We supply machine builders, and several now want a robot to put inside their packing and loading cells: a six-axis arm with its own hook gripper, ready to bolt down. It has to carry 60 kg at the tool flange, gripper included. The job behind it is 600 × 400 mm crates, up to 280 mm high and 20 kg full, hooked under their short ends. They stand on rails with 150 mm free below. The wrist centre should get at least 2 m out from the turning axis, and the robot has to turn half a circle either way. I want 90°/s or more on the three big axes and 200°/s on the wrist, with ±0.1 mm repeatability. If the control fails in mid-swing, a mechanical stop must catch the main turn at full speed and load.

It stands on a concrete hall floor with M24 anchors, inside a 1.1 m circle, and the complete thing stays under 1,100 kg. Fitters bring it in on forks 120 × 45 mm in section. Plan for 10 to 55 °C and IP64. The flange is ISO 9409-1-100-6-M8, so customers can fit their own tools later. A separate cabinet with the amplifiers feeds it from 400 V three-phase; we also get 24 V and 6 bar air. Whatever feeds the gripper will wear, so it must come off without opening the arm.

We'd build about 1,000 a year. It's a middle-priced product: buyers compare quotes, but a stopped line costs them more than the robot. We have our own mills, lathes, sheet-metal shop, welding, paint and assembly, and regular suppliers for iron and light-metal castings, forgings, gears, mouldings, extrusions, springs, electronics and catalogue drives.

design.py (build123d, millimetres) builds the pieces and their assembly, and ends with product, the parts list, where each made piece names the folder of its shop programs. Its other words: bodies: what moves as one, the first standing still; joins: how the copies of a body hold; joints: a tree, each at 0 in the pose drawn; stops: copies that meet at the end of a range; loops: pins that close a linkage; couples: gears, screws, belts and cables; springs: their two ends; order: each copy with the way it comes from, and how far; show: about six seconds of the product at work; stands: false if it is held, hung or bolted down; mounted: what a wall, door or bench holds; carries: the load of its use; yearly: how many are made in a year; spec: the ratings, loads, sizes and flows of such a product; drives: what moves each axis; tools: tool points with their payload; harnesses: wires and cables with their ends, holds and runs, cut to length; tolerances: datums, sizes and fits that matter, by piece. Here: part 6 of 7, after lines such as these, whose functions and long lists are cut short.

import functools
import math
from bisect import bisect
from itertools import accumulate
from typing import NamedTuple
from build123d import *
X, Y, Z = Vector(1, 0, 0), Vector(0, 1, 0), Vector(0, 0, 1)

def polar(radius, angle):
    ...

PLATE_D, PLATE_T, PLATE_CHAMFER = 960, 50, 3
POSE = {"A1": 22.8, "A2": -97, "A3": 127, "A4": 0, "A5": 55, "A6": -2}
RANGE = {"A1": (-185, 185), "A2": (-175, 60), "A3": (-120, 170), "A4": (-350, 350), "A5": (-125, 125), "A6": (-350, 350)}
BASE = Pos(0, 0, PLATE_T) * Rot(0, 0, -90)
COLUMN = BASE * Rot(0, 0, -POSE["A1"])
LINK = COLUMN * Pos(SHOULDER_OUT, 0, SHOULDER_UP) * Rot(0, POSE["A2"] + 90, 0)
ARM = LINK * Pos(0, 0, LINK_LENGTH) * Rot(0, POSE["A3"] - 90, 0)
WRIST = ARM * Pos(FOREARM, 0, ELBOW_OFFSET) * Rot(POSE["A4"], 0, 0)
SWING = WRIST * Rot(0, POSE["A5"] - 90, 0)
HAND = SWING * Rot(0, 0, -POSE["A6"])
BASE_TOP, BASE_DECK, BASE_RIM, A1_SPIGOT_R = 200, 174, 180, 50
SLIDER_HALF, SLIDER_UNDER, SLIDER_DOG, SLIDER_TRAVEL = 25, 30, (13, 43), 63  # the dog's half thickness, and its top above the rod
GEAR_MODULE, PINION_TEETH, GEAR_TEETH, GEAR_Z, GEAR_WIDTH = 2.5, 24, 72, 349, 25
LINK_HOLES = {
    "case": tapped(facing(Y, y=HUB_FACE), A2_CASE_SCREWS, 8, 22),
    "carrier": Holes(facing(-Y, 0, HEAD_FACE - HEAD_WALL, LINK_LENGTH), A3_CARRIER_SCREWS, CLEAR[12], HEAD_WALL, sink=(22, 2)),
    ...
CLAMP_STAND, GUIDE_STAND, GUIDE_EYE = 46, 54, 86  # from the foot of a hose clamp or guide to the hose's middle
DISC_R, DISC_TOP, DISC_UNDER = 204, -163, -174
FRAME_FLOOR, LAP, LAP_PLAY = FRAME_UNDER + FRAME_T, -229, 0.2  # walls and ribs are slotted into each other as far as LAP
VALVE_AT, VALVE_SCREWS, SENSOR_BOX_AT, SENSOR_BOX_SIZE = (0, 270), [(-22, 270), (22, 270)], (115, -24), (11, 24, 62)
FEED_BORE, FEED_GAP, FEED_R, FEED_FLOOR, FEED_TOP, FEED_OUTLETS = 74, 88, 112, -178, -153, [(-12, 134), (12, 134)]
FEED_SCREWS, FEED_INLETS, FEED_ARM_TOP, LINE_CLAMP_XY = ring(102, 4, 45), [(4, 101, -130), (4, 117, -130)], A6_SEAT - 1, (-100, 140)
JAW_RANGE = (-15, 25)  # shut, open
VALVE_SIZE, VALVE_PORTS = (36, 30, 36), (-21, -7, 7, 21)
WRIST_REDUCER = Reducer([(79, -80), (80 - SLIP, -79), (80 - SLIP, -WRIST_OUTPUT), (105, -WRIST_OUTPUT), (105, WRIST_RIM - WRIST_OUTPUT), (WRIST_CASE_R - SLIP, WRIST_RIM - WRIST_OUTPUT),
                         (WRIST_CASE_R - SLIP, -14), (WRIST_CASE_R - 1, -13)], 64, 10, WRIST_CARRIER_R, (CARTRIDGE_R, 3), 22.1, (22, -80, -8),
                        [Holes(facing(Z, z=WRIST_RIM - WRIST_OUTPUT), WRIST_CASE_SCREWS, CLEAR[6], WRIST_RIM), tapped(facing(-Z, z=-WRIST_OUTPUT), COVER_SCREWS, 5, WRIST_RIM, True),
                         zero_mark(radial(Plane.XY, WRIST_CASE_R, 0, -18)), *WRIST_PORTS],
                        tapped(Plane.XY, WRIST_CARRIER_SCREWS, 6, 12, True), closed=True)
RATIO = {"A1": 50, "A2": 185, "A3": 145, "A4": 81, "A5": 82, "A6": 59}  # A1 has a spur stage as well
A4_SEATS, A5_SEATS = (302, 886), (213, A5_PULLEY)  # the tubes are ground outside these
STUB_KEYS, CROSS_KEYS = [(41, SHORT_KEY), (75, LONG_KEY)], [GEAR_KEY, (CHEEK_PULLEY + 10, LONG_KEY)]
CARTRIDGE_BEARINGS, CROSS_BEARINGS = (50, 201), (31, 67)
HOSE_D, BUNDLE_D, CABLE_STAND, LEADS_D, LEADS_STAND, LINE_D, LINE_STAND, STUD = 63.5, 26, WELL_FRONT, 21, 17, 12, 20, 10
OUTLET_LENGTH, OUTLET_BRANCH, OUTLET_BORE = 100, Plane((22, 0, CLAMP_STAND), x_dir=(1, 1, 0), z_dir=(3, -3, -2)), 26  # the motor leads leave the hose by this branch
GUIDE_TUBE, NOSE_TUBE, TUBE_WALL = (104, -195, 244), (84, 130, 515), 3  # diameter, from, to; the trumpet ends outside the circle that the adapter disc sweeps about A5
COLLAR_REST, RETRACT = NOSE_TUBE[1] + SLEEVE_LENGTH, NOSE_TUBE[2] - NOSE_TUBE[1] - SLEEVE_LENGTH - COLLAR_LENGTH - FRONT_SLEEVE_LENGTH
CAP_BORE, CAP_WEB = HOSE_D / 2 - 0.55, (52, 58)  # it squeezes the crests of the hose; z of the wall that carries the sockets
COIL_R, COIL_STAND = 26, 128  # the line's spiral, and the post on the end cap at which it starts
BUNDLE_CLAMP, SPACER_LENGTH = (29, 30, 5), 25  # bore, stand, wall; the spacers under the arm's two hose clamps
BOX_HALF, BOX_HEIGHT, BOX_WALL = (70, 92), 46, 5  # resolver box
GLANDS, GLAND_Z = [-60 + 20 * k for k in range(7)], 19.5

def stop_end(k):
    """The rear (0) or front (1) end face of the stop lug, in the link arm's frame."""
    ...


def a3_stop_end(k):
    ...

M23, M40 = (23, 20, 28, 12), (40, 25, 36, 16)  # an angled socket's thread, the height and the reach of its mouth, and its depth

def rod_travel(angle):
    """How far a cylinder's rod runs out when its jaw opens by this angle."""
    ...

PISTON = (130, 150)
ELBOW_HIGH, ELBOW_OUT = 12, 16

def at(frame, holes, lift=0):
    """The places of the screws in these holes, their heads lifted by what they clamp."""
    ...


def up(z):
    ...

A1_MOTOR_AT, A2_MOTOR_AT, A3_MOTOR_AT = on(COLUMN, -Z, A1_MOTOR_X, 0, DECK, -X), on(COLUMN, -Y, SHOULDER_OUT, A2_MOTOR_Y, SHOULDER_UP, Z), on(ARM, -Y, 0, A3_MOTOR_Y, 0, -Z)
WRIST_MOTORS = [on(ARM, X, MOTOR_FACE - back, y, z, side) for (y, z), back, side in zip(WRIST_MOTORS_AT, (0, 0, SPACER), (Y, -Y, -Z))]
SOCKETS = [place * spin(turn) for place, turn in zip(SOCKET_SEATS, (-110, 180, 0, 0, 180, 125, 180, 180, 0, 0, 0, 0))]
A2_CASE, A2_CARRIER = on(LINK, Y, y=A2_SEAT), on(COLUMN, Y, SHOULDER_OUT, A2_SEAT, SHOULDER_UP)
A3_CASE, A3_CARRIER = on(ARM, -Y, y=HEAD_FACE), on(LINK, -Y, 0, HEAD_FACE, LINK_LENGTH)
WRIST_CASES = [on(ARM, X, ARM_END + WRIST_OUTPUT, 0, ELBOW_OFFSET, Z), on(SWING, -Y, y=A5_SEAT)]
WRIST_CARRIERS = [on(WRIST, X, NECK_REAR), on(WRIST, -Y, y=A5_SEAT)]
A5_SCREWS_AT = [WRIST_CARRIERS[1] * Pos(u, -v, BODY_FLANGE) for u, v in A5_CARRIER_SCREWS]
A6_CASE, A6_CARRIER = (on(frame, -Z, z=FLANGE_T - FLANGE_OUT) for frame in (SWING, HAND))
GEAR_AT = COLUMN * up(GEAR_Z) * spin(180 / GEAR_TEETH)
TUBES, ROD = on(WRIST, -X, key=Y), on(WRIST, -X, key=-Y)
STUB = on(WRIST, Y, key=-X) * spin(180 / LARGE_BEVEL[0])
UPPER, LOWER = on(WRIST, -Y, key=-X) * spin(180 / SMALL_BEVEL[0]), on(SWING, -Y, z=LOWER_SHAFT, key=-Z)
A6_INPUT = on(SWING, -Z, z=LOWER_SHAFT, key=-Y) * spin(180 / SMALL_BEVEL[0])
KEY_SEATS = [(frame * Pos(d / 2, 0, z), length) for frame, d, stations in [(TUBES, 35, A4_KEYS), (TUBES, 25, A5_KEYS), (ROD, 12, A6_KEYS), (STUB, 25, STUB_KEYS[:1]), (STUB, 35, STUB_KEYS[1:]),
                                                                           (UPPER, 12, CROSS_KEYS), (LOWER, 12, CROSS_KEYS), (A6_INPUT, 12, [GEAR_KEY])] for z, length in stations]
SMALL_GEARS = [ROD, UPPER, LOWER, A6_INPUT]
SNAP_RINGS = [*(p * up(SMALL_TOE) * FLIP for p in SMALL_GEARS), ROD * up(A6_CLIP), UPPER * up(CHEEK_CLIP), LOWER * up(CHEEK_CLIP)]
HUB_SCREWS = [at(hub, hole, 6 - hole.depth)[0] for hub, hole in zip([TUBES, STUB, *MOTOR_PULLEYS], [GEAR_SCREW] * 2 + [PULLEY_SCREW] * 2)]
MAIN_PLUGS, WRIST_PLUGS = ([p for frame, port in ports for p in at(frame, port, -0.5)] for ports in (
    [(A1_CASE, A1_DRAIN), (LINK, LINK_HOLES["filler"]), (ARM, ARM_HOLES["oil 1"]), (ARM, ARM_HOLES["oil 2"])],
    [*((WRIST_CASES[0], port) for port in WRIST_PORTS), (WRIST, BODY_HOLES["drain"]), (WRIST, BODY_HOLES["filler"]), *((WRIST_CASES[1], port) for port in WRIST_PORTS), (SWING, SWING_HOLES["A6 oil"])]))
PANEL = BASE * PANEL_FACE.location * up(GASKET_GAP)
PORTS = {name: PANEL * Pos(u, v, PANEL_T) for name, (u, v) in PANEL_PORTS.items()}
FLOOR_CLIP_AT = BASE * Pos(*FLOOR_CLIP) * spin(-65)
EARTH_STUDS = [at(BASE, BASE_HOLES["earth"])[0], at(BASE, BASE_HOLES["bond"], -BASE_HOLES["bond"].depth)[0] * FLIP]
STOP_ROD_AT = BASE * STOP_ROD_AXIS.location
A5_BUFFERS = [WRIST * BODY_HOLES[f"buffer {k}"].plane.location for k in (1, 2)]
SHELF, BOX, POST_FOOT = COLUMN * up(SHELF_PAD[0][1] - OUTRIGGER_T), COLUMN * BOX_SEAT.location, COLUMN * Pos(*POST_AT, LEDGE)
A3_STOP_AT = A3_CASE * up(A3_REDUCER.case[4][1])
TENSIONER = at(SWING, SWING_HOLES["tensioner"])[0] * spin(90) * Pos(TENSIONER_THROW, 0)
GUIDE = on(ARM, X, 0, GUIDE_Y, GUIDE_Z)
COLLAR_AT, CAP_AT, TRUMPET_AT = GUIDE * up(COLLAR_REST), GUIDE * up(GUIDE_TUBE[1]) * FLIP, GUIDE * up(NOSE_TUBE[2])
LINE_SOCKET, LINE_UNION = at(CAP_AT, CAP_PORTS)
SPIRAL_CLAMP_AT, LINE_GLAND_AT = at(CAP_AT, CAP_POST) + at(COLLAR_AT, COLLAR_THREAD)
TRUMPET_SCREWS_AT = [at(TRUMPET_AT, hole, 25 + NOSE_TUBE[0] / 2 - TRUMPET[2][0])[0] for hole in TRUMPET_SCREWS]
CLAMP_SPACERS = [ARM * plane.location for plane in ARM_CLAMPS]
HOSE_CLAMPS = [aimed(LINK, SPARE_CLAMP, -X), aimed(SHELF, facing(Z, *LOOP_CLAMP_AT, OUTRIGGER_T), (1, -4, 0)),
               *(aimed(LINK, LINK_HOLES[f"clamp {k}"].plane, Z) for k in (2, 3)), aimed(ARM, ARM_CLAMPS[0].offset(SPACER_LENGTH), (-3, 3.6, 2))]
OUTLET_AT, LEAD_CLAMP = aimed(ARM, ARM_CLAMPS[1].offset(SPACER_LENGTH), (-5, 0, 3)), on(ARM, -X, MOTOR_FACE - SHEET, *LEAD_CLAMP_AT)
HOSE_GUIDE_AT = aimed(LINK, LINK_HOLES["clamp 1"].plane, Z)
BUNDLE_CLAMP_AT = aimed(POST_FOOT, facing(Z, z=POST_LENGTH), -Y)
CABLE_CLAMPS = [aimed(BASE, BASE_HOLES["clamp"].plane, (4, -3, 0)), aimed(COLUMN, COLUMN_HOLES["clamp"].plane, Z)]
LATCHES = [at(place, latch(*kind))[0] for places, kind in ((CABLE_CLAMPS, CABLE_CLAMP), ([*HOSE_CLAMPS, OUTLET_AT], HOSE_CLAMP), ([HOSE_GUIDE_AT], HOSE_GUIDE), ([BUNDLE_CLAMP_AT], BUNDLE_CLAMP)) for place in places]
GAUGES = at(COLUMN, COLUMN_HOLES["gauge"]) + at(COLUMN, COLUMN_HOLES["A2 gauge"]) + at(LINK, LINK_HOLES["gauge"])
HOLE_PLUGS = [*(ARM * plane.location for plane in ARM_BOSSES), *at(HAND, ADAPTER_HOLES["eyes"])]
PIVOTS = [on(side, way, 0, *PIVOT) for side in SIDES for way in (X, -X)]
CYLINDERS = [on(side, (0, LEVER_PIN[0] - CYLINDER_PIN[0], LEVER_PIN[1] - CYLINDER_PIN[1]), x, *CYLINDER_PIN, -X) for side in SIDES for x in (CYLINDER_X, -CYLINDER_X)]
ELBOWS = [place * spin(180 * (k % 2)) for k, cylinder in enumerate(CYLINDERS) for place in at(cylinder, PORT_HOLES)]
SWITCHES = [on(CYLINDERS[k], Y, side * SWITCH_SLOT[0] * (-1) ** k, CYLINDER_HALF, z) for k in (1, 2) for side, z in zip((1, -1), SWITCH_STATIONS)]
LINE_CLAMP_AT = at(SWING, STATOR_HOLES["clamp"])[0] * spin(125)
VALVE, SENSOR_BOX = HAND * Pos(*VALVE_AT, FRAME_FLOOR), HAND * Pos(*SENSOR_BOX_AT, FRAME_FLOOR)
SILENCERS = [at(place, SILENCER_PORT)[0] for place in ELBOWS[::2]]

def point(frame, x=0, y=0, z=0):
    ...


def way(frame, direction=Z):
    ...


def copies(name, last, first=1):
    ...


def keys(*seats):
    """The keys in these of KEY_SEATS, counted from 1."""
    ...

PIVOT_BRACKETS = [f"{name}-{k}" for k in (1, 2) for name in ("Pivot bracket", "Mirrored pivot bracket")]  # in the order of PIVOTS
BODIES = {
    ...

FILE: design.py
    "flange": ["A6 reducer carrier-1", "A6 cycloid discs-1", "Tool flange-1", *copies("Flange screw", 12), "Adapter disc-1", *copies("Hole plug", 4, 3), "Flange pin-1", *copies("Adapter screw", 6), "Gripper frame-1",
        "Feed-through rotor-1", *copies("Feed-through screw", 4), "Frame hub-1", *copies("Frame wall", 2), *copies("Frame rib", 2), *copies("End beam", 2), *copies("Cylinder lug", 4),
        *copies("Wall stiffener", 2), *PIVOT_BRACKETS,
        *copies("Frame screw", 12), *copies("Corner screw", 8), *copies("Pivot bush", 4), *copies("Cylinder pin", 4), *copies("Pin washer", 4), *copies("Cylinder screw", 4),
        "Valve-1", *copies("Valve screw", 2), "Sensor box-1", *copies("Sensor box screw", 2)],
    "hose collar": ["Hose collar-1", "Spring anchor-1", "Line gland-1"],
    "left jaw": ["Pivot shaft-1", *copies("Finger", 2), *copies("Pivot cap", 2), *copies("Pivot screw", 2), "Crossbar-1", *copies("Crossbar screw", 4), *copies("Cylinder pin", 6, 5),
        *copies("Pin washer", 6, 5), *copies("Pin washer", 10, 9), *copies("Lever screw", 2), *copies("Lever nut", 2)],
    "right jaw": ["Pivot shaft-2", *copies("Finger", 4, 3), *copies("Pivot cap", 4, 3), *copies("Pivot screw", 4, 3), "Crossbar-2", *copies("Crossbar screw", 8, 5),
        *copies("Cylinder pin", 8, 7), *copies("Pin washer", 8, 7), *copies("Pin washer", 12, 11), *copies("Lever screw", 4, 3), *copies("Lever nut", 4, 3)],
    "barrel 1": ["Cylinder barrel-1", "Air elbow-1", "Exhaust valve-1", "Silencer-1"],
    "barrel 2": ["Cylinder barrel-2", "Air elbow-2", "Exhaust valve-2", "Silencer-2", *copies("Reed switch", 2)],
    "barrel 3": ["Cylinder barrel-3", "Air elbow-3", "Exhaust valve-3", "Silencer-3", *copies("Reed switch", 4, 3)],
    "barrel 4": ["Cylinder barrel-4", "Air elbow-4", "Exhaust valve-4", "Silencer-4"],
    "rod 1": ["Cylinder rod-1"],
    "rod 2": ["Cylinder rod-2"],
    "rod 3": ["Cylinder rod-3"],
    "rod 4": ["Cylinder rod-4"],
}


def hinge(name, parent, child, frame, axis=Z, **more):
    return {"name": name, "type": "hinge", "on": parent, "moves": child, "at": point(frame), "axis": way(frame, axis), **more}


def main_axis(name, parent, child, frame, axis):
    return hinge(name, parent, child, frame, axis, range=[round(end - POSE[name], 1) for end in RANGE[name]])


# The ranges are the bare robot's. With this gripper on, the program keeps A5 within -65 and 90 degrees, beyond which the gripper can meet the arm.
# A1, A2, A3 and A5 meet their buffers a degree or two past the controller's limits.
JOINTS = [
    main_axis("A1", "base", "column", BASE * up(BASE_TOP + 55), -Z),
    main_axis("A2", "column", "link arm", A2_CASE * up(-70), Z),
    main_axis("A3", "link arm", "arm", A3_CASE * up(-55), -Z),
    main_axis("A4", "arm", "wrist", WRIST_CASES[0] * up(-45), Z),
    main_axis("A5", "wrist", "swing", WRIST, Y),
    main_axis("A6", "swing", "flange", A6_CASE * up(-20), Z),
    *(hinge(name, parent, name, frame) for name, parent, frame in [
        ("A1 gear", "column", GEAR_AT), ("A1 rotor", "column", A1_MOTOR_AT), ("A2 rotor", "column", A2_MOTOR_AT), ("A3 rotor", "arm", A3_MOTOR_AT),
        ("A4 shaft", "arm", TUBES * up(A4_SEATS[1])), ("A4 rotor", "arm", WRIST_MOTORS[0]),
        ("A5 input", "wrist", STUB * up(STUB_KEYS[1][0])), ("A5 shaft", "wrist", TUBES * up(CARTRIDGE_BEARINGS[0])), ("A5 rotor", "arm", WRIST_MOTORS[1]),
        ("A6 input", "swing", A6_INPUT * up(40)), ("A6 lower shaft", "swing", LOWER * up(50)), ("A6 upper shaft", "wrist", UPPER * up(50)), ("A6 shaft", "wrist", ROD * up(40)),
        ("tension roller", "swing", TENSIONER * up(22))]),
    hinge("left jaw", "flange", "left jaw", PIVOTS[0], range=list(JAW_RANGE)),
    hinge("right jaw", "flange", "right jaw", PIVOTS[2], range=list(JAW_RANGE)),
    *(hinge(f"barrel {k}", "flange", f"barrel {k}", frame, X, range=[-4, 2]) for k, frame in enumerate(CYLINDERS, 1)),
    *({**hinge(f"rod {k}", f"barrel {k}", f"rod {k}", frame * up(PISTON[1])), "type": "slide", "range": [round(rod_travel(a), 2) for a in JAW_RANGE[::-1]]} for k, frame in enumerate(CYLINDERS, 1)),
    {**hinge("hose retractor", "arm", "hose collar", COLLAR_AT), "type": "slide", "range": [0, RETRACT], "holds_by": "load"},
    {**hinge("A1 stop", "base", "stop slider", STOP_ROD_AT), "type": "slide", "range": [-SLIDER_TRAVEL, SLIDER_TRAVEL]},  # the column's lug pushes it along over the last degrees of A1
]


def couple(follows, drive, follower, driver, ratio=None, **more):
    return {"follows": follows, "drive": drive, "between": [follower, driver], **({"ratio": ratio} if ratio else {}), **more}


# Turning A4 or A5 also turns the shafts that pass through it, which the controller cancels; each train is listed alone
COUPLES = [
    couple("A1 gear", "A1", "A1 reducer input-1", "A1 reducer carrier-1", RATIO["A1"], unit=True),
    couple("A1 rotor", "A1 gear", "Pinion-1", "Centre gear-1", GEAR_TEETH / PINION_TEETH),
    couple("A2 rotor", "A2", "A2 reducer input-1", "A2 reducer case-1", RATIO["A2"], unit=True),
    couple("A3 rotor", "A3", "A3 reducer input-1", "A3 reducer carrier-1", RATIO["A3"], unit=True),
    couple("A4 shaft", "A4", "Wrist reducer input-1", "Wrist reducer carrier-1", -RATIO["A4"], unit=True),
    couple("A4 rotor", "A4 shaft", "A4 motor pulley-1", "A4 shaft pulley-1", belt="Rear belt-1"),
    couple("A5 input", "A5", "Wrist reducer input-2", "Wrist reducer case-2", RATIO["A5"], unit=True),
    couple("A5 shaft", "A5 input", "Large bevel gear-1", "Large bevel gear-2", -1),
    couple("A5 rotor", "A5 shaft", "A5 motor pulley-1", "A5 shaft pulley-1", belt="Rear belt-2"),
    couple("A6 input", "A6", "A6 reducer input-1", "A6 reducer carrier-1", -RATIO["A6"], unit=True),
    couple("A6 lower shaft", "A6 input", "Small bevel gear-3", "Small bevel gear-4", -1),
    couple("A6 upper shaft", "A6 lower shaft", "Cheek pulley-1", "Cheek pulley-2", belt="Cheek belt-1"),
    couple("A6 shaft", "A6 upper shaft", "Small bevel gear-1", "Small bevel gear-2", -1),
]

KEYED_SHAFTS = ["A4 drive tube-1", "A5 drive tube-1", "A6 drive shaft-1", "A5 stub shaft-1", "Cross shaft-1", "Cross shaft-2", "A6 reducer input-1"]
PRESSED = [
    # Dowels (m6 in H7) and keys (h9 in P9) are tapped in, and are drawn at their nominal sizes
    ("Foot pin-1", "Floor plate-1"), *((pin, "Base-1") for pin in copies("Stop housing pin", 2)), ("Motor plate pin-1", "Arm-1"), *((key, KEYED_SHAFTS[k // 2]) for k, key in enumerate(keys(*range(1, 14)))),
    ("Flange pin-1", "Adapter disc-1"), ("Tube seal-1", "Column-1"), *((cap, "Floor plate-1") for cap in copies("Anchor cap", 4)), *((plug, "Arm-1") for plug in copies("Window plug", 2)),
    ("A4 tube bearing inner ring-1", "A4 drive tube-1"),
    *((part, "A5 drive tube-1") for part in ("A5 tube bearing inner ring-1", "Needle bearing-1", "A6 shaft seal-1", *copies("Cartridge bearing inner ring", 2))),
    *((part, f"Cross shaft-{k // 2 + 1}") for k, part in enumerate(copies("Cross bearing inner ring", 4))),
    ("Support bearing outer ring-1", "Swing housing-1"), ("Support bearing inner ring-1", "Trunnion-1"),
    *((part, "Bevel cartridge-1") for part in (*copies("Cartridge bearing outer ring", 2), "A5 tube seal-1")),
    ("A4 input seal-1", "Wrist reducer case-1"), ("A4 input seal-2", "Wrist reducer carrier-1"), ("Cross shaft seal-1", "Trunnion-1"), ("Cross shaft seal-2", "Lower sleeve-1"),
    *zip(copies("Pivot bush", 4), PIVOT_BRACKETS),
]
BONDED = [
    ("Diamond pin-1", "Floor plate-1"), ("Small diamond pin-1", "Arm-1"), ("Cable tube-1", "A1 reducer carrier-1"), ("Steady bush-1", "A5 drive tube-1"), ("A6 shaft bearing outer ring-1", "A5 drive tube-1"),
    *zip(copies("Cross bearing outer ring", 4), ["Trunnion-1"] * 2 + ["Lower sleeve-1"] * 2),
    # Hubs: the key carries the torque, a screw, circlip or shoulder holds the hub along its shaft, and the compound takes up the play.
    ("Pinion-1", "Main motor rotor-1"), ("A4 motor pulley-1", "Wrist motor rotor-1"), ("A5 motor pulley-1", "Wrist motor rotor-2"),
    *zip(["Wrist reducer input-1", "Large bevel gear-1", "Small bevel gear-1", "Large bevel gear-2", *copies("Small bevel gear", 4, 2)], KEYED_SHAFTS),
    ("A4 shaft pulley-1", "A4 drive tube-1"), ("A5 shaft pulley-1", "A5 drive tube-1"), ("Wrist reducer input-2", "A5 stub shaft-1"), *zip(copies("Cheek pulley", 2), copies("Cross shaft", 2)),
]
# All screws and studs but the earth studs are set with medium thread lock, which also seals the holes that reach a gear room.
# The flanges of motors, reducers and the bevel cartridge have liquid sealant. Neither is listed
JOINS = [
    *([a, b, "glue"] for a, b in BONDED),  # retaining compound, of the grade that a puller parts
    *([a, b, "press"] for a, b in PRESSED),
    *([a, b, "glue"] for a, b in [("Stop sleeve-1", "Nose tube-1"), ("Front sleeve-1", "Trumpet-1"), ("Guide ring-1", "Guide tube-1"), ("Nose tube-1", "Guide ring-1"), ("Spring guard-1", "Spring anchor-2"),
                                  *((bush, "Cable tube-1") for bush in copies("Tube grommet", 2))]),  # epoxy
    *([f"Crush sleeve-{k}", other, "glue"] for k in (1, 2) for other in (f"A1 buffer-{k}", "Stop rod-1")),
    # The gripper's frame is TIG welded in a jig, with 6 mm fillets.
    *([f"{name}-{k}", "Gripper frame-1", "weld"] for name in ("Frame wall", "Frame rib", "End beam") for k in (1, 2)),
    *([f"{name}-{k}", wall, "weld"] for name in ("Frame rib", "End beam") for k in (1, 2) for wall in copies("Frame wall", 2)),
    *([part, f"Frame wall-{k}", "weld"] for k in (1, 2) for part in (*copies("Cylinder lug", 2 * k, 2 * k - 1), f"Wall stiffener-{k}")),
    ["Cover gasket-1", "Swing housing-1", "glue"],  # self-adhesive
    *([a, b, "clamp"] for a, b in [("Guide clamp-1", "Guide tube-1"), ("Guide clamp-2", "Guide tube-1"), ("Hose clamp-1", "Blanking plug-1")]),
    *([switch, f"Cylinder barrel-{k // 2 + 2}", "clamp"] for k, switch in enumerate(copies("Reed switch", 4))),
]


def put(what, frame=None, direction=Z, travel=60):
    step = {"put": [what] if isinstance(what, str) else list(what)}
    return step if frame is None else {**step, "from": way(frame, direction), "travel": travel}


def from_the_side(names, places, axis, lift, *moves):
    """Screws under an overhang: each is brought in toward the axis, and then goes down into its hole. A move is (outward, along the screw)."""
    steps = []
    for name, place in zip(names, places):
        along, out = Vector(way(place)), place.position - axis.position
        out = (out - along * out.dot(along)).normalized()
        steps.append({"put": [name], "path": [list(out * a + along * b) for a, b in ((0, lift), *moves)]})
    return steps


def between_the_cheeks(names, places):
    """The screws of the A5 carrier, the lowest first: each comes in toward the axis, or sideways over the bridge. The swing housing is then turned aside to tighten them."""
    steps = []
    for name, place in sorted(zip(names, places), key=lambda screw: (SWING.inverse() * screw[1]).position.Z):
        x, _, z = (SWING.inverse() * place).position
        lift, out = 21.3 if len(steps) < 2 else 27, Vector(x, 0, z if z > -55 else 0)
        steps.append({"put": [name], "path": [list(Vector(way(place)) * lift), list(Vector(way(SWING, out)) * 120)]})
    return steps


def group(name, *steps):
    return {"group": name, "steps": list(steps)}


def reducer(name, k=1):
    """The parts that come as one unit. The input gears of A2 and A3 go on their motors."""
    parts = ["reducer case", "reducer carrier", "cycloid discs", "output seal"] + ["reducer input"] * (name not in ("A2", "A3"))
    return [f"{name} {part}-{k}" for part in parts] + copies(f"{name} main bearing", 2 * k, 2 * k - 1)


MOTOR_OF = {1: ("Main", 1), 2: ("A2", 1), 3: ("Main", 2), 4: ("Wrist", 1), 5: ("Wrist", 2), 6: ("Wrist", 3)}
SOCKET_NAMES = [*copies("Motor socket", 2), "A2 power socket-1", *copies("Motor socket", 11, 3)]


def motor(name, k):
    return [f"{name} motor {part}-{k}" for part in ("stator", "rotor", "brake", "resolver")] + copies(f"{name} motor bearing", 2 * k, 2 * k - 1)


def motor_steps(axis):
    return [put(motor(*MOTOR_OF[axis])), *(put(SOCKET_NAMES[n], SOCKETS[n]) for n in (2 * axis - 2, 2 * axis - 1))]


def bearing(name, k=1):
    return [f"{name} inner ring-{k}", f"{name} outer ring-{k}"]


def put_key(k):
    return put(keys(k), KEY_SEATS[k - 1][0], X, 6)


def put_each(name, places, *numbers):
    return [put(f"{name}-{k}", places[k - 1], Z, 15) for k in numbers]


def put_latches(*numbers):
    return [put(f"Clamp screw-{k}", LATCHES[k - 1], Z, 26) for k in numbers]


def small_gear_steps(k, key):
    frame = SMALL_GEARS[k - 1]
    return [put(f"Small shim-{k}", frame, -Z), put_key(key), put(f"Small bevel gear-{k}", frame, -Z), put(f"Snap ring-{k}", frame, -Z, 15)]


def large_gear_steps(k, key, frame):
    return [put(f"Large shim-{k}", frame, -Z), put_key(key), put(f"Large bevel gear-{k}", frame, -Z), *put_each("Hub screw", HUB_SCREWS, k)]


def cross_shaft_steps(k, sleeve, frame):
    return [put(sleeve), put(f"Sleeve O-ring-{k}", frame, -Z), put(bearing("Cross bearing", 2 * k - 1), frame, -Z), put(f"Cross shaft-{k}", frame, Z, 80), put(f"Cross shaft seal-{k}", frame),
            put(bearing("Cross bearing", 2 * k), frame), put(f"Pulley spacer-{k}", frame), put_key(8 + 2 * k), *small_gear_steps(k + 1, 7 + 2 * k)]


def jaw_steps(side):
    first = 2 * side - 1
    steps = [put(f"Pivot shaft-{side}", PIVOTS[first - 1], Z, 400)]
    for k in (first, first + 1):
        pivot = PIVOTS[k - 1]
        steps += [put(f"Finger-{k}", pivot), put(f"Pivot cap-{k}", pivot), put(f"Pivot screw-{k}", pivot)]
        steps += [put(f"Crossbar-{side}", pivot, -Z)] if k == first else []
        steps += [put(copies("Crossbar screw", 2 * k, 2 * k - 1), pivot),
                  group(f"cylinder {k}", put([f"Cylinder barrel-{k}", f"Cylinder rod-{k}"]), put(f"Cylinder pin-{k}", pivot, -Z, 20), put(f"Cylinder pin-{k + 4}", pivot, Z, 20)), put(f"@cylinder {k}", HAND, Z, 100),
                  put([f"Pin washer-{k}", f"Pin washer-{k + 8}"], pivot), put(f"Cylinder screw-{k}", pivot), put(f"Pin washer-{k + 4}", pivot, -Z), put(f"Lever screw-{k}", pivot, -Z),
                  put(f"Lever nut-{k}", pivot, Z, 20), put([f"Air elbow-{k}", f"Exhaust valve-{k}"], CYLINDERS[k - 1], Y), *put_each("Silencer", SILENCERS, k)]
    return steps


ORDER = [
    put("Floor plate-1"), put(copies("Anchor cap", 4), BASE), put(["Foot pin-1", "Diamond pin-1"], BASE), put("Floor clip-1", BASE),
    group("A1 reducer", put(reducer("A1")), *put_each("Pipe plug", MAIN_PLUGS, 1), put("Cable tube-1", BASE, Z, 240), put("Tube grommet-1", BASE, -Z), put("Centre gear-1", BASE),
          put(copies("Gear screw", 6), BASE)),
    group("base", put("Column-1"), put("@A1 reducer", COLUMN, -Z, 220), put(copies("A1 case screw", 18), COLUMN, -Z),  # built upside down
          put("Base-1", BASE, -Z), put(copies("A1 carrier screw", 16), BASE, -Z), put("Cable clamp-1", CABLE_CLAMPS[0], Z, 12), *put_latches(1),
          *put_each("Contact washer", EARTH_STUDS, 1, 2), *put_each("Earth stud", EARTH_STUDS, 1, 2)),
    put("@base", BASE), put(copies("Foot washer", 8), BASE), put(copies("Foot bolt", 8), BASE, Z, 80), put("Fork pocket-1", BASE, Y, 200), put("Fork pocket-2", BASE, -Y, 200), put(copies("Pocket screw", 4), BASE),
    *({"put": parts, "path": [[0, 0, lift], list(Vector(way(BASE, -X)) * 300)]} for parts, lift in (
        (["Stop housing-1"], 4), (copies("Stop housing screw", 4), 100), (copies("Stop housing pin", 2), 80), ([*copies("Crush sleeve", 2), "Stop slider-1"], 55), (copies("A1 buffer", 2), 55))),
    put("Stop rod-1", BASE, Y, 450), put("Stop rod screw-1", BASE, Z, 20),
    put("Tube seal-1", COLUMN, Z, 20), put("Tube grommet-2", COLUMN, Z, 20), put("Oil plug-1", COLUMN, Z, 20), *put_each("Gauge cartridge", GAUGES, 1, 2),
    put("Cable clamp-2", CABLE_CLAMPS[1], Z, 12), *put_latches(2),
    group("A1 motor", *motor_steps(1), *(put(part, A1_MOTOR_AT) for part in ("Pinion-1", "Pinion washer-1", "Pinion screw-1"))),
    put("@A1 motor", COLUMN, Z, 300), put(copies("Main motor screw", 4), COLUMN, Z, 240),
    group("link arm", put("Link arm-1"), put("Oil plug-3", LINK * LINK_HOLES["oil"].plane.location), put(reducer("A2"), LINK, Y), put("Stop ring-1", LINK, Y, 120), put(copies("A2 case screw", 36), LINK, Y, 160),
          *(put(f"A2 buffer-{k + 1}", LINK * stop_end(k).location, Z, 20) for k in (0, 1)), *put_each("Pipe plug", MAIN_PLUGS, 2), *put_each("Gauge cartridge", GAUGES, 3)),
    put("@link arm", COLUMN, -Y, 150), put(copies("A2 carrier screw", 16), COLUMN, Y, 180),
    group("A2 motor", *motor_steps(2), put("A2 reducer input-1", A2_MOTOR_AT), put("Input gear screw-1", A2_MOTOR_AT, Z, 130)),
    put("@A2 motor", COLUMN, Y, 320), put(copies("A2 motor screw", 4), COLUMN, Y, 240),
    group("arm", put("Arm-1"), put(reducer("A3"), ARM, -Y), put("A3 stop block-1", ARM, -Y), put(copies("A3 case screw", 16), ARM, -Y, 90),
          *(put(f"A3 buffer-{k + 1}", A3_STOP_AT * a3_stop_end(k).location, Z, 20) for k in (0, 1)), put(["Motor plate pin-1", "Small diamond pin-1"], ARM, -X),
          *put_each("Hole plug", HOLE_PLUGS, 1, 2), *put_each("Pipe plug", MAIN_PLUGS, 3, 4)),
    put("@arm", ARM, Y), put(copies("A3 carrier screw", 12), LINK, -Y, 180), put("Head cover-1", LINK, -Y), put(copies("Head cover screw", 6), LINK, -Y),
    group("A3 motor", *motor_steps(3), put("A3 reducer input-1", A3_MOTOR_AT), put("Input gear screw-2", A3_MOTOR_AT, Z, 80)),
    put("@A3 motor", ARM, Y, 320), put(copies("Main motor screw", 8, 5), ARM, Y, 240),
    group("A6 shaft", put("A6 drive shaft-1"), put("Snap ring-5", ROD, -Z), put(bearing("A6 shaft bearing"), ROD, -Z), *small_gear_steps(1, 5)),
    group("A5 tube", put("A5 drive tube-1"), put("Steady bush-1", TUBES, Z, 480), put("A6 shaft seal-1", TUBES, -Z), put("Needle bearing-1", TUBES),
          put(bearing("Cartridge bearing", 2), TUBES, -Z, 200)),
    group("shafts", put("Bevel cartridge-1"), put(bearing("Cartridge bearing"), TUBES, -Z), put("A5 tube seal-1", TUBES), put("@A5 tube", TUBES, Z, 200),
          *large_gear_steps(1, 3, TUBES), put("@A6 shaft", ROD, -Z, 980)),
    group("A5 reducer", put("A5 stub shaft-1"), put_key(8), *large_gear_steps(2, 7, STUB), put(reducer("Wrist", 2), STUB, Z, 100), put("Stub circlip-1", STUB, Z, 15)),
    group("trunnion", *cross_shaft_steps(1, "Trunnion-1", UPPER), put(bearing("Support bearing"), UPPER, -Z, 70)),
    group("lower shaft", *cross_shaft_steps(2, "Lower sleeve-1", LOWER)),
    group("A6 reducer", put(reducer("A6")), *small_gear_steps(4, 13)),
    group("A4 reducer", put("A4 drive tube-1"), put_key(1), put(reducer("Wrist"), TUBES, -Z, 100), put("A4 input seal-1", TUBES, Z, 640), put("A4 input seal-2", TUBES, -Z)),

    group("wrist", put("Wrist body-1"), put("@shafts", TUBES, Z, 230), put(copies("Cartridge screw", 4), TUBES),
          put("@A4 reducer", TUBES, Z, 800), *from_the_side(copies("A4 carrier screw", 20), at(WRIST_CARRIERS[0], WRIST_REDUCER.carrier_holes), WRIST, 22, (60, 0)),
          *put_each("Wrist oil plug", WRIST_PLUGS, 1, 2, 3, 4), *put_each("A5 buffer", A5_BUFFERS, 1, 2), put("Swing housing-1", SWING, -Z, 260), put("@A5 reducer", SWING, Y, 100),
          *between_the_cheeks(copies("A5 carrier screw", 16), A5_SCREWS_AT),
          put(copies("Wrist case screw", 40, 21), SWING, Y),
          put("@trunnion", SWING, -Y, 110), put(copies("Trunnion screw", 4), SWING, -Y),
          put("@lower shaft", SWING, -Y, 110), put(copies("Sleeve screw", 4), SWING, -Y), put("Cheek pulley-1", SWING, -Y), put("Cheek belt-1", SWING, -Y), put("Cheek pulley-2", SWING, -Y),
          *put_each("Snap ring", SNAP_RINGS, 6, 7),
          put(["Tensioner hub-1", "Tensioner roller-1"], SWING, -Y), put("Tensioner screw-1", SWING, -Y), put("Cheek gasket-1", SWING, -Y), put("Cheek cover-1", SWING, -Y), put(copies("Cheek screw", 10), SWING, -Y),
          put("Cover gasket-1", SWING, Y), put("Wrist cover-1", SWING, Y), put(copies("Sealing washer", 4, 3), SWING, Y), put(copies("Wrist cover screw", 2), SWING, Y),
          put("Oil plug-2", SWING, Y), *put_each("Wrist oil plug", WRIST_PLUGS, 5, 6, 7, 8),
          put("@A6 reducer", SWING, -Z), put(copies("A6 case screw", 12), SWING, -Z), put("Tool flange-1", HAND, -Z), put(copies("Flange screw", 12), HAND, -Z)),
    put("@wrist", ARM, X, 720), *from_the_side(copies("Wrist case screw", 20), at(WRIST_CASES[0], WRIST_REDUCER.case_holes[0]), WRIST, 28, (60, 0)),
    put(bearing("A4 tube bearing"), ARM, -X, 110), put_key(2), put("A4 shaft pulley-1", ARM, -X, 100), put("A4 circlip-1", ARM, -X, 80), put("Rear belt-1", ARM, -X, 100),
    put_key(4), put("A5 shaft pulley-1", ARM, -X, 80), put("Rear belt-2", ARM, -X, 80), put(bearing("A5 tube bearing"), ARM, -X), put("A5 circlip-1", ARM, -X),
    group("motor plate", put("Motor plate-1"), put(copies("Nut plate", 2), ARM, X)), put("@motor plate", ARM, -X), put(copies("Motor plate screw", 8), ARM, -X),
    put_key(6), put("Coupling-1", ARM, -X), put("Coupling screw-1", ARM, -Z, 15), put("Motor spacer-1", ARM, -X),
    group("A6 motor", *motor_steps(6)), put("@A6 motor", ARM, -X), put(copies("A6 motor screw", 4), ARM, -X, 280), put("Coupling screw-2", ARM, -Z, 45), put("Spacer plug-1", ARM, -Z, 15),
    *(step for k in (0, 1) for step in (group(f"A{k + 4} motor", *motor_steps(k + 4), put(f"A{k + 4} motor pulley-1", WRIST_MOTORS[k]), *put_each("Hub screw", HUB_SCREWS, k + 3)),
                                        put(f"@A{k + 4} motor", ARM, -X, 90))),
    put(copies("Wrist motor washer", 8), ARM, -X, 220), put(copies("Wrist motor screw", 8), ARM, -X, 220), put(copies("Window plug", 2), ARM),
    group("side bracket", put("Side bracket-1"), put("Hose deflector-1", ARM, X), put(copies("Guard screw", 2), ARM, X), put(copies("Guard nut", 2), ARM, -X)),
    group("cable bracket", put("Cable bracket-1"), put("Motor guard-1", ARM, Y), put(copies("Guard screw", 4, 3), ARM, Y), put(copies("Guard nut", 4, 3), ARM, -Y),
          put("Lead clamp-1", ARM, -X), put("Lead clamp nut-1", ARM, X)),
    put("@side bracket", ARM, Y), put(copies("Bracket screw", 2), ARM, Y), put("@cable bracket", ARM, Y, 150), put(copies("Bracket screw", 4, 3), ARM, -X, 20),
    group("outrigger", put("Outrigger-1"), put("Hose clamp-2", SHELF)), put("@outrigger", SHELF, -Y, 200), put(copies("Outrigger screw", 3), SHELF, -Z, 30),
    put("Post stud-1", POST_FOOT), put("Clamp post-1", POST_FOOT), put("Bundle clamp-1", POST_FOOT),
    put("Resolver box-1", BOX, Z, 30), put(copies("Sealing washer", 2), BOX), put(copies("Box screw", 2), BOX), put(copies("Cable gland", 7), BOX, X, 20), put("Resolver board-1", BOX),
    put(copies("Board screw", 4), BOX),
    *put_each("Clamp spacer", CLAMP_SPACERS, 1, 2), *put_each("Hose clamp", HOSE_CLAMPS, 1, 3, 4, 5), put("Blanking plug-1", HOSE_CLAMPS[0], X), put("Hose outlet-1", OUTLET_AT, Z, 15),
    put("Hose guide-1", HOSE_GUIDE_AT, Z, 15), *put_latches(*range(3, 11)),
    group("guide stand", put("Guide plate-1"), put(copies("Guide clamp", 2), ARM), put(copies("Guide foot screw", 4), ARM, -Z)), put("@guide stand", ARM), put(copies("Guide plate screw", 4), ARM),
    group("guide", put("Guide tube-1"), put("Guide ring-1", GUIDE), put("Nose tube-1", GUIDE, Z, 160), put("Stop sleeve-1", GUIDE, -Z, 420)),
    put("@guide", GUIDE, Z, 480), put(copies("Guide clamp screw", 2), ARM, Y),
    group("end cap", put("End cap-1"), put(["Valve socket-2", "Air inlet-2", "Spring anchor-2", "Spiral clamp-1"], GUIDE), put("Return spring-1", GUIDE), put("Spring guard-1", GUIDE, Z, 350)),
    put("@end cap", GUIDE, -Z, 420), put("End cap screw-1", CAP_AT, X), put("End cap screw-2", CAP_AT, -X),
    group("collar", put("Hose collar-1"), put("Spring anchor-1", GUIDE, -Z, 70), put("Line gland-1", GUIDE)), put("@collar", GUIDE, Z, 460),  # the spring is drawn out to the tube's mouth and hooked on there
    group("trumpet", put("Trumpet-1"), put("Front sleeve-1", GUIDE, -Z)), put("@trumpet", GUIDE, Z, 90), *put_each("Trumpet screw", TRUMPET_SCREWS_AT, 1, 2),
    group("adapter", put("Adapter disc-1"), put(["Flange pin-1", *copies("Hole plug", 4, 3)], HAND), put(["Feed-through rotor-1", "Feed-through stator-1"], HAND), put(copies("Feed-through screw", 4), HAND),
          put("Line clamp-1", HAND)),
    put("@adapter", HAND, -Z), put(copies("Adapter screw", 6), HAND, -Z), put("Torque arm screw-1", SWING, Y),
    group("frame", put("Gripper frame-1"), put(copies("Frame wall", 2), HAND), put(copies("End beam", 2), HAND), put(copies("Frame rib", 2), HAND),
          put([*copies("Cylinder lug", 4), *copies("Wall stiffener", 2)], HAND)),
    group("gripper", put("@frame"), put("Frame hub-1", HAND),
          *(put(parts, PIVOTS[k]) for k in range(4) for parts in (PIVOT_BRACKETS[k], copies("Corner screw", 2 * k + 2, 2 * k + 1), f"Pivot bush-{k + 1}")),
          *jaw_steps(1), *jaw_steps(2), *put_each("Reed switch", SWITCHES, 1, 2, 3, 4),
          put(["Valve-1", "Sensor box-1"], HAND), put(copies("Valve screw", 2), HAND), put(copies("Sensor box screw", 2), HAND, Z, 80)),
    put("@gripper", HAND, -Z), put(copies("Frame screw", 12), HAND, -Z, 110),
    put("Box gasket-1", BOX), put("Box lid-1", BOX), put(copies("Lid screw", 4), BOX),
    group("panel", put("Connector panel-1"), put(["Power socket-1", "Data socket-1", "Valve socket-1", "Air inlet-1"], PANEL), put(copies("Socket screw", 4), PANEL)),
    put("Panel gasket-1", PANEL), put("@panel", PANEL), put(copies("Panel screw", 6), PANEL),
]

# ---- Wiring. The cabinet, with its servo amplifiers, brake outputs and two-channel stop circuit, is left out: all lines end at the panel in the base.
# Rails: 3 x 400 V from the amplifiers, and 24 V from the brake outputs, with the currents of MOTOR_LOADS (the cabinet limits and fuses them, and an emergency stop cuts both);
#        24 V, 0.3 A to the resolver board; 24 V, 0.2 A and 6 bar of air to the gripper.
# Each motor and its brake: a screened cable, whose jacket and screen end above the column's clamp. From there to the power socket its fine-stranded cores lie loose, so that they bear A1's twist,
# in a common braid of tinned copper under polyester.
# Each resolver and temperature sensor: a screened cable of four twisted pairs to J1 to J6 of the resolver board.
# Resolver board: the data cable from J7 to the data socket. Valve and reed switches: the valve cable from the valve socket to the end cap of the hose guide, and the wrist line from there.
# Every screen is bonded all round at both ends, by the shell of its plug or socket or by its gland. The power socket's PE contact is bonded to the base, as the hall's earth lead is.
# The backs of the sockets are potted, as the base is open to the floor.


def end(copy, by, frame, at=(0, 0, 0), out=Z, **more):
    return {"on": copy, "by": by, "at": point(frame, *at), "out": way(frame, out), **more}


def hold(frame, at, along, **more):
    return {"at": point(frame, *at), "along": way(frame, along), **more}


def led(frame, *points):
    return [point(frame, *p) for p in points]


def through(guide):
    return led(guide, (0, 0, GUIDE_STAND))


def covered(cover, *via):
    return {"via": list(via), "cover": cover}


AXES = range(1, 7)
CONDUIT = "conduit 48"
JAW_SIGNALS = [f"{side} {state}" for side in ("LEFT", "RIGHT") for state in ("SHUT", "OPEN")]
MOTOR_CORES = [("U", "black"), ("V", "brown"), ("PE", "green-yellow"), ("BRAKE+", "red"), ("BRAKE-", "blue"), ("W", "grey")]
MOTOR_LOADS = {"Main": (2.5, 10, 0.9), "A2": (6, 15, 1.5), "Wrist": (1, 3.5, 0.5)}  # mm2 and amps of a phase, amps of the brake; the peaks are 2.5 times as much


def motor_cores(axis):
    """Net, contact of the power socket, colour, mm2 and amps of each."""
    size, phase_amps, brake_amps = MOTOR_LOADS[MOTOR_OF[axis][0]]
    return [("PE" if core == "PE" else f"A{axis} {core}", 6 * axis - 6 + pin, colour, *((0.5, brake_amps) if "BRAKE" in core else (size, 0 if core == "PE" else phase_amps)))
            for pin, (core, colour) in enumerate(MOTOR_CORES, 1)]


def motor_cable(axis):
    cores = [[net, str(contact), str(pin), f"{colour} {size} mm2", amps] for pin, (net, contact, colour, size, amps) in enumerate(motor_cores(axis), 1)]
    return {"kind": f"4x{MOTOR_LOADS[MOTOR_OF[axis][0]][0]}+2x0.5 screened robot cable", "from": "jackets", "to": f"motor {axis}", "cores": cores}


def motor_plug(n, poles, size=M23):
    d, high, out, _ = size
    return end(SOCKET_NAMES[n], f"M{d} {poles}", SOCKETS[n], (out, 0, high), X, keyed="lead length and label")


def valve_cable(start, finish, form=""):
    cores = [("HAND 24V", "white"), ("HAND 0V", "brown"), ("OPEN", "green"), *zip(JAW_SIGNALS, ("yellow", "grey", "pink", "blue"))]
    return {"kind": f"7x0.14 screened {form}robot cable", "d": 5.2, "from": start, "to": finish, "cores": [[net, str(pin), str(pin), colour, 0.1] for pin, (net, colour) in enumerate(cores, 1)]}


def resolver_cable(axis):
    nets = ["EXC_P", f"SIN{axis}", f"COS{axis}", f"TEMP{axis}", "EXC_N", f"SIN{axis}_N", f"COS{axis}_N", "GND"]
    colours = ["white", "green", "grey", "blue", "brown", "yellow", "pink", "red"]
    return {"kind": "4x2x0.14 screened twisted-pair robot cable", "d": 5.4, "from": f"resolver {axis}", "to": f"J{axis}",
            "cores": [[net, str(pin), str(pin), colour, 0.03] for pin, (net, colour) in enumerate(zip(nets, colours), 1)]}


def air_hose(d, start, finish, form=""):
    return {"kind": f"black {form}PU hose {d}x{d * 2 // 3}", "d": d, "from": start, "to": finish}


def sensor_cable(start, finish, *nets):
    """A 3-pole M8 plug has +24 V on pin 1 and the signal on pin 4 (IEC 61076-2-104); a two-wire switch leaves pin 3, 0 V, empty."""
    pins = [(1, "brown"), (4, "blue")] if len(nets) == 2 else list(enumerate(("brown", "white", "blue", "black", "grey"), 1))
    return {"kind": f"{len(nets)}x0.14 robot cable", "d": 3.6, "from": start, "to": finish, "cores": [[net, str(pin), str(pin), colour, 0.02] for net, (pin, colour) in zip(nets, pins)]}


def board_plug(k):
    return {"board": "Resolver board-1", "ref": f"J{k}", "fitted_in_place": True, "keyed": "each faces its own gland"}


def gland(k):
    """The gland in front of socket k of the board."""
    return hold(BOX, (BOX_HALF[0] + 8, GLANDS[-k], GLAND_Z), X, by=f"Cable gland-{len(GLANDS) + 1 - k}")


BEHIND, GLAND_TAIL = (0, 0, -12), 54
GLAND_RUNS = {2: 190, 3: 175, 4: 165, 5: 160, 6: 155, 7: 155}
BASE_LOOP = [(0, -150, 50), (130, -130, 35), (205, -20, 30), (160, 100, 30), (50, 130, 35), (-5, 70, 65), (-5, 8, 130)]
CABLE_SET = {
    "name": "Cable set", "after": "@gripper",
    "ends": {
        "power": end("Power socket-1", "spring", PORTS["power"], BEHIND, -Z, pins={str(k + 1): point(PORTS["power"], 14.6 * (k // 6 - 2.5), 5.6 * (k % 6 - 2.5), -12) for k in range(37)}, amps=40, mm2=6),  # crimped
        "bond": end("Earth stud-2", "ring M8", EARTH_STUDS[1], (0, 0, 1.4), X, row=way(EARTH_STUDS[1])),
        "data": end("Data socket-1", "solder", PORTS["data"], BEHIND, -Z), "valve socket": end("Valve socket-1", "solder", PORTS["valve"], BEHIND, -Z),
        "air inlet": end("Air inlet-1", "fitting", PORTS["air"], BEHIND, -Z),
        "jackets": {"by": "strip", "body": "column", **hold(CABLE_CLAMPS[1], (30, 0, CABLE_STAND), X)},
        **{f"motor {a}": motor_plug(2 * a - 2, 6, M40 if a == 2 else M23) for a in AXES}, **{f"resolver {a}": motor_plug(2 * a - 1, 12) for a in AXES[1:]},
        **{f"J{k}": board_plug(k) for k in GLAND_RUNS},
        "line socket": end("Valve socket-2", "solder", LINE_SOCKET, BEHIND, -Z, after="Valve socket-2"), "line union": end("Air inlet-2", "fitting", LINE_UNION, BEHIND, -Z, after="Air inlet-2"),
    },
    "holds": {
        **{name: hold(place, (0, 0, CABLE_STAND), X, by=f"Cable clamp-{k}") for k, (name, place) in enumerate(zip(("base", "column"), CABLE_CLAMPS), 1)},
        **{f"hose {k}": hold(place, (0, 0, CLAMP_STAND), X, by=f"Hose clamp-{k}") for k, place in enumerate(HOSE_CLAMPS[1:], 2)},
        **{f"gland {k}": gland(k) for k in GLAND_RUNS},
        "post": hold(BUNDLE_CLAMP_AT, (0, 0, BUNDLE_CLAMP[1]), X, by="Bundle clamp-1"), "box": hold(COLUMN, (-34, -92, 618), (-1, -2, 0)),
        "outlet": hold(OUTLET_AT, (0, 0, CLAMP_STAND), X, by="Hose outlet-1"), "branch": hold(OUTLET_AT * OUTLET_BRANCH.location, (0, 0, OUTLET_LENGTH - 8), Z, by="Hose outlet-1"),
        "elbow": hold(ARM, (-282, 184, 112), -Z), "bracket": hold(LEAD_CLAMP, (0, 0, LEADS_STAND), X, by="Lead clamp-1"),
        "cap": hold(CAP_AT, (0, 0, 2), Z, by="End cap-1"),
    },
    "runs": [
        covered("braid", "power", 295, "base"), *([name, length, "base"] for name, length in (("data", 315), ("valve socket", 295), ("air inlet", 280))), ["power", 190, *led(BASE, (-265, -30, 70)), "bond"],
        covered("braid", "base", 1290, *led(BASE, *BASE_LOOP, (0, 0, 200), (0, 0, 400)), "column"),  # A1 twists its upright part, and opens and shuts its loop
        covered("braid", "column", 30, "jackets", 165, "post", 465, *led(COLUMN, (11, -168, 635), (11, -188, 520), (11, -212, 372)), "hose 2"),
        ["jackets", 285, *led(COLUMN, (25, 5, 620), (85, 16, 638), (165, 25, 602)), "motor 2"], ["jackets", 305, *led(COLUMN, (20, 18, 612), (85, 50, 612), (160, 66, 588)), "resolver 2"],
        covered("braid", "jackets", 132, "box"), ["box", 280, *led(COLUMN, (-85, -128, 622), (-165, -112, 618), (-210, -74, 588)), "motor 1"],
        *(["box", length, *led(BOX, (150, 0.7 * GLANDS[-k] - 8, GLAND_Z - 4)), f"gland {k}", GLAND_TAIL, f"J{k}"] for k, length in GLAND_RUNS.items()),
        covered(CONDUIT, "hose 2", 1055, *led(LINK, (-110, -485, -85), (-10, -501, 10)), *through(HOSE_GUIDE_AT), "hose 3", 347, "hose 4",  # loop over A2
                1215, *led(LINK, (38, -423, 1070), (150, -402, 1140), (270, -348, 1120), (342, -266, 1040)),  # loop over A3
                *led(ARM, (370, -144, 70), (345, -26, 10), (260, 80, 0)), "hose 5", 302, *led(ARM, (40, 200, 120)), "outlet",
                582, *led(ARM, (-200, 245, 256), (-285, 195, 290), (-330, 95, 312), (-300, -5, 326)), "cap"),
        ["cap", 54, "line socket"], ["cap", 54, "line union"],
        covered("braid", "outlet", 116, "branch", 130, "elbow", 230, *led(ARM, (-262, 184, 42), (-200, 176, 10)), "bracket"),
        ["elbow", 270, *led(ARM, (-286, 176, 50), (-250, 166, 0), (-205, 166, 35)), "motor 4"], ["elbow", 190, *led(ARM, (-290, 178, 66), (-266, 165, 34), (-238, 165, 64)), "resolver 4"],
        ["elbow", 170, *led(ARM, (-280, 172, 58), (-273, 128, 54)), "motor 6"], ["elbow", 105, *led(ARM, (-296, 168, 70)), "resolver 6"],
        ["bracket", 255, *led(ARM, (-180, 55, -12), (-190, -5, -70)), "motor 3"], ["bracket", 275, *led(ARM, (-158, 55, -15), (-130, 18, -62), (-80, 24, -95)), "resolver 3"],
        ["bracket", 355, *led(ARM, (-175, 0, 10), (-195, -125, 20)), "motor 5"], ["bracket", 350, *led(ARM, (-190, 0, 0), (-230, -135, 10)), "resolver 5"],
    ],
    "wires": [["PE", "power.37", "bond.1", "6 mm2 green-yellow flex 600 V"],
              *([net, f"power.{contact}", f"jackets.{contact}", f"{size} mm2 {colour} flex 600 V", amps] for axis in AXES for net, contact, colour, size, amps in motor_cores(axis))],
    "cables": [
        *map(motor_cable, AXES), *map(resolver_cable, AXES[1:]), air_hose(6, "air inlet", "line union"), valve_cable("valve socket", "line socket"),
        {"kind": "2x2x0.25 screened twisted-pair robot cable", "d": 5.4, "from": "data", "to": "J7",
         "cores": [["+24V", "1", "1", "brown", 0.3], ["GND", "2", "3", "white", 0.3], ["BUS_A", "3", "2", "green", 0.03], ["BUS_B", "4", "4", "yellow", 0.03]]},
    ],
}
A1_RESOLVER_LEAD = {"name": "A1 resolver lead", "after": "@gripper", "ends": {"resolver 1": motor_plug(1, 12), "J1": board_plug(1)}, "holds": {"gland": gland(1)},
                    "runs": [["resolver 1", 190, *led(COLUMN, (-200, -130, 600), (-155, -154, 568)), "gland", GLAND_TAIL, "J1"]], "cables": [resolver_cable(1)]}
# The gripper's line is a wearing part with plugs of its own. It is bought with its rear end heat-set to a spiral, which follows the collar.
# It ends on the stator of the feed-through, so that only A4 winds it round the wrist
COIL_AT, COIL_TURNS, COIL_PITCH = GUIDE * up(GUIDE_TUBE[1] + CAP_WEB[1] + COIL_STAND), 11, 13.5
COIL_WAY = [*((*polar(COIL_R, 45 * k + 90), 2 + COIL_PITCH * k / 8) for k in range(2, 8 * COIL_TURNS + 2)), (-25, 0, 162), (-15, -18, 176)]
WRIST_LINE = {
    "name": "Wrist line", "after": "@gripper",
    "ends": {"socket": end("Valve socket-2", "M12 8", LINE_SOCKET, (0, 0, 16), after="Valve socket-2"), "union": end("Air inlet-2", "fitting", LINE_UNION, (0, 0, 8), after="Air inlet-2"),
             "hand air": end("Feed-through stator-1", "fitting", SWING, FEED_INLETS[0], -X), "hand plug": end("Feed-through stator-1", "M8 8", SWING, FEED_INLETS[1], -X)},
    "holds": {"fork": hold(COIL_AT, (25, 6, -14), (-1, 4, 3)), "spiral": hold(COIL_AT, (0, COIL_R, 0), X, by="Spiral clamp-1"), "collar": hold(LINE_GLAND_AT, (0, 0, 9), Z, by="Line gland-1"),
              "hand": hold(LINE_CLAMP_AT, (0, 0, LINE_STAND), X, by="Line clamp-1")},
    "runs": [["socket", 90, *led(COIL_AT, (6, -22, -40)), "fork"], ["union", 115, "fork"],
             covered("sleeve", "fork", 39, "spiral", 1905, *led(COIL_AT, *COIL_WAY), "collar", 1295, *led(TRUMPET_AT, (0, 0, 10)),
                     *led(SWING, (-20, 50, 200), (-30, 150, 160), (-45, 300, 134), (-70, 405, 80), (-100, 435, -12), (-135, 400, -95), (-160, 310, -122), (-145, 210, -123)), "hand"),
             ["hand", 116, "hand air"], ["hand", 82, "hand plug"]],
    "cables": [air_hose(6, "union", "hand air", "coiled "), valve_cable("socket", "hand plug", "coiled ")],
}


def valve_feed(name, k, outlet, inlet, length, cable):
    """From outlet k of the feed-through's rotor to the valve."""
    x, y = FEED_OUTLETS[k]
    return {"name": name, "after": "@gripper", "runs": [["rotor", length, "valve"]], "cables": [cable],
            "ends": {"rotor": end("Feed-through rotor-1", outlet, HAND, (x, y, DISC_UNDER - 2), -Z), "valve": end("Valve-1", inlet, VALVE, (x, -VALVE_SIZE[1] - 8, 26), -Y)}}


def cylinder_hose(k, port, length, *points):
    """From a port of the valve to port k of the cylinders. The points are those of the front cylinders."""
    side, fitting = 1 if k // 2 in (0, 3) else -1, f"{'Air elbow' if k % 2 else 'Exhaust valve'}-{k // 2 + 1}"
    return {"name": f"Cylinder hose {k + 1}", "after": "Sensor box screw-1", "cables": [air_hose(4, "valve", "cylinder")],
            "ends": {"valve": end("Valve-1", "fitting", VALVE, (side * (VALVE_SIZE[0] + 6), VALVE_PORTS[port], 24), X * side), "cylinder": end(fitting, "fitting", ELBOWS[k], (ELBOW_OUT, 0, ELBOW_HIGH), X)},
            "runs": [["valve", length, *led(HAND, *((side * x, y, z) for x, y, z in points)), "cylinder"]]}


def sensor_lead(name, start, finish, length, points, *nets):
    return {"name": name, "after": "Sensor box screw-1", "ends": {"a": start, "b": finish}, "runs": [["a", length, *led(HAND, *points), "b"]], "cables": [sensor_cable("a", "b", "HAND 24V", *nets)]}


HARNESSES = [
    CABLE_SET, A1_RESOLVER_LEAD, WRIST_LINE,
    valve_feed("Valve hose", 0, "fitting", "fitting", 125, air_hose(6, "rotor", "valve")), valve_feed("Valve lead", 1, "lead", "M8 8", 97, valve_cable("rotor", "valve")),
    *(cylinder_hose(k, 2, 210, (92, 250, -222), (104, 190, -205), (120, 154, -196)) for k in (0, 2)),
    *(cylinder_hose(k, 3, 155, (98, 310, -193)) for k in (1, 3)),
    *(cylinder_hose(k, 1, 495, (80, 220, -230), (104, 115, -214), (133, 30, -212), (133, -55, -212), (112, -112, -203), (122, -144, -195)) for k in (6, 4)),
    *(cylinder_hose(k, 0, 680, (68, 215, -230), (95, 110, -212), (134, 20, -202), (134, -60, -202), (100, -130, -212), (90, -180, -215), (98, -295, -178)) for k in (7, 5)),
    *(sensor_lead(f"{net.capitalize()} switch lead", end(f"Reed switch-{k + 1}", "lead", SWITCHES[k], (0, 12, 3), Y),
                  end("Sensor box-1", "M8 3", SENSOR_BOX, (0, SENSOR_BOX_SIZE[1] * sign, high), Y * sign, keyed="lead length and label"),
                  length, [(-138, near * sign, -192), (-65, 140 * sign, high - 245), (20, 116 * sign, high + FRAME_FLOOR), (100, 98 * sign - 20, high + FRAME_FLOOR)], net)
      for k, (net, sign, high, near, length) in enumerate(zip(JAW_SIGNALS, (1, 1, -1, -1), (20, 8) * 2, (205, 180) * 2, (410, 400, 395, 385)))),
    sensor_lead("Sensor box lead", end("Sensor box-1", "lead", SENSOR_BOX, (0, SENSOR_BOX_SIZE[1], 31), Y), end("Valve-1", "M8 5", VALVE, (0, -VALVE_SIZE[1], 9), -Y), 265,
                [(110, 65, -224), (72, 130, -234), (18, 168, -244)], *JAW_SIGNALS),
    {"name": "Earth lead", "wires": [["PE", "stud.1", "hall.1", "10 mm2 green-yellow"]],
     "ends": {"stud": end("Earth stud-1", "ring M8", EARTH_STUDS[0], (0, 0, 1.4), -Y, row=way(EARTH_STUDS[0])), "hall": {"by": "open", "at": point(BASE, -100, -560, 4 - PLATE_T), "out": way(BASE, Y)}},
     "holds": {"clip": hold(FLOOR_CLIP_AT, (0, 0, 14), X, by="Floor clip-1")},
     "runs": [covered("sleeve", "stud", 525, *led(BASE, (-310, -145, 55), (-360, -200, 20), (-330, -330, 14), (-200, -375, 14)), "clip", 165, *led(BASE, (-115, -500, 0)), "hall")]},
]


def drive(axis, rated, peak, speed, **more):
    """The torques are the lesser of what the reducer bears and what the motor gives through it."""
    return {"joint": f"A{axis}", "by": motor(*MOTOR_OF[axis])[:2], "rated": rated, "peak": peak, "speed": speed, "brake": True, **more}


def jaws(angle):
    return {"left jaw": angle, "right jaw": angle}
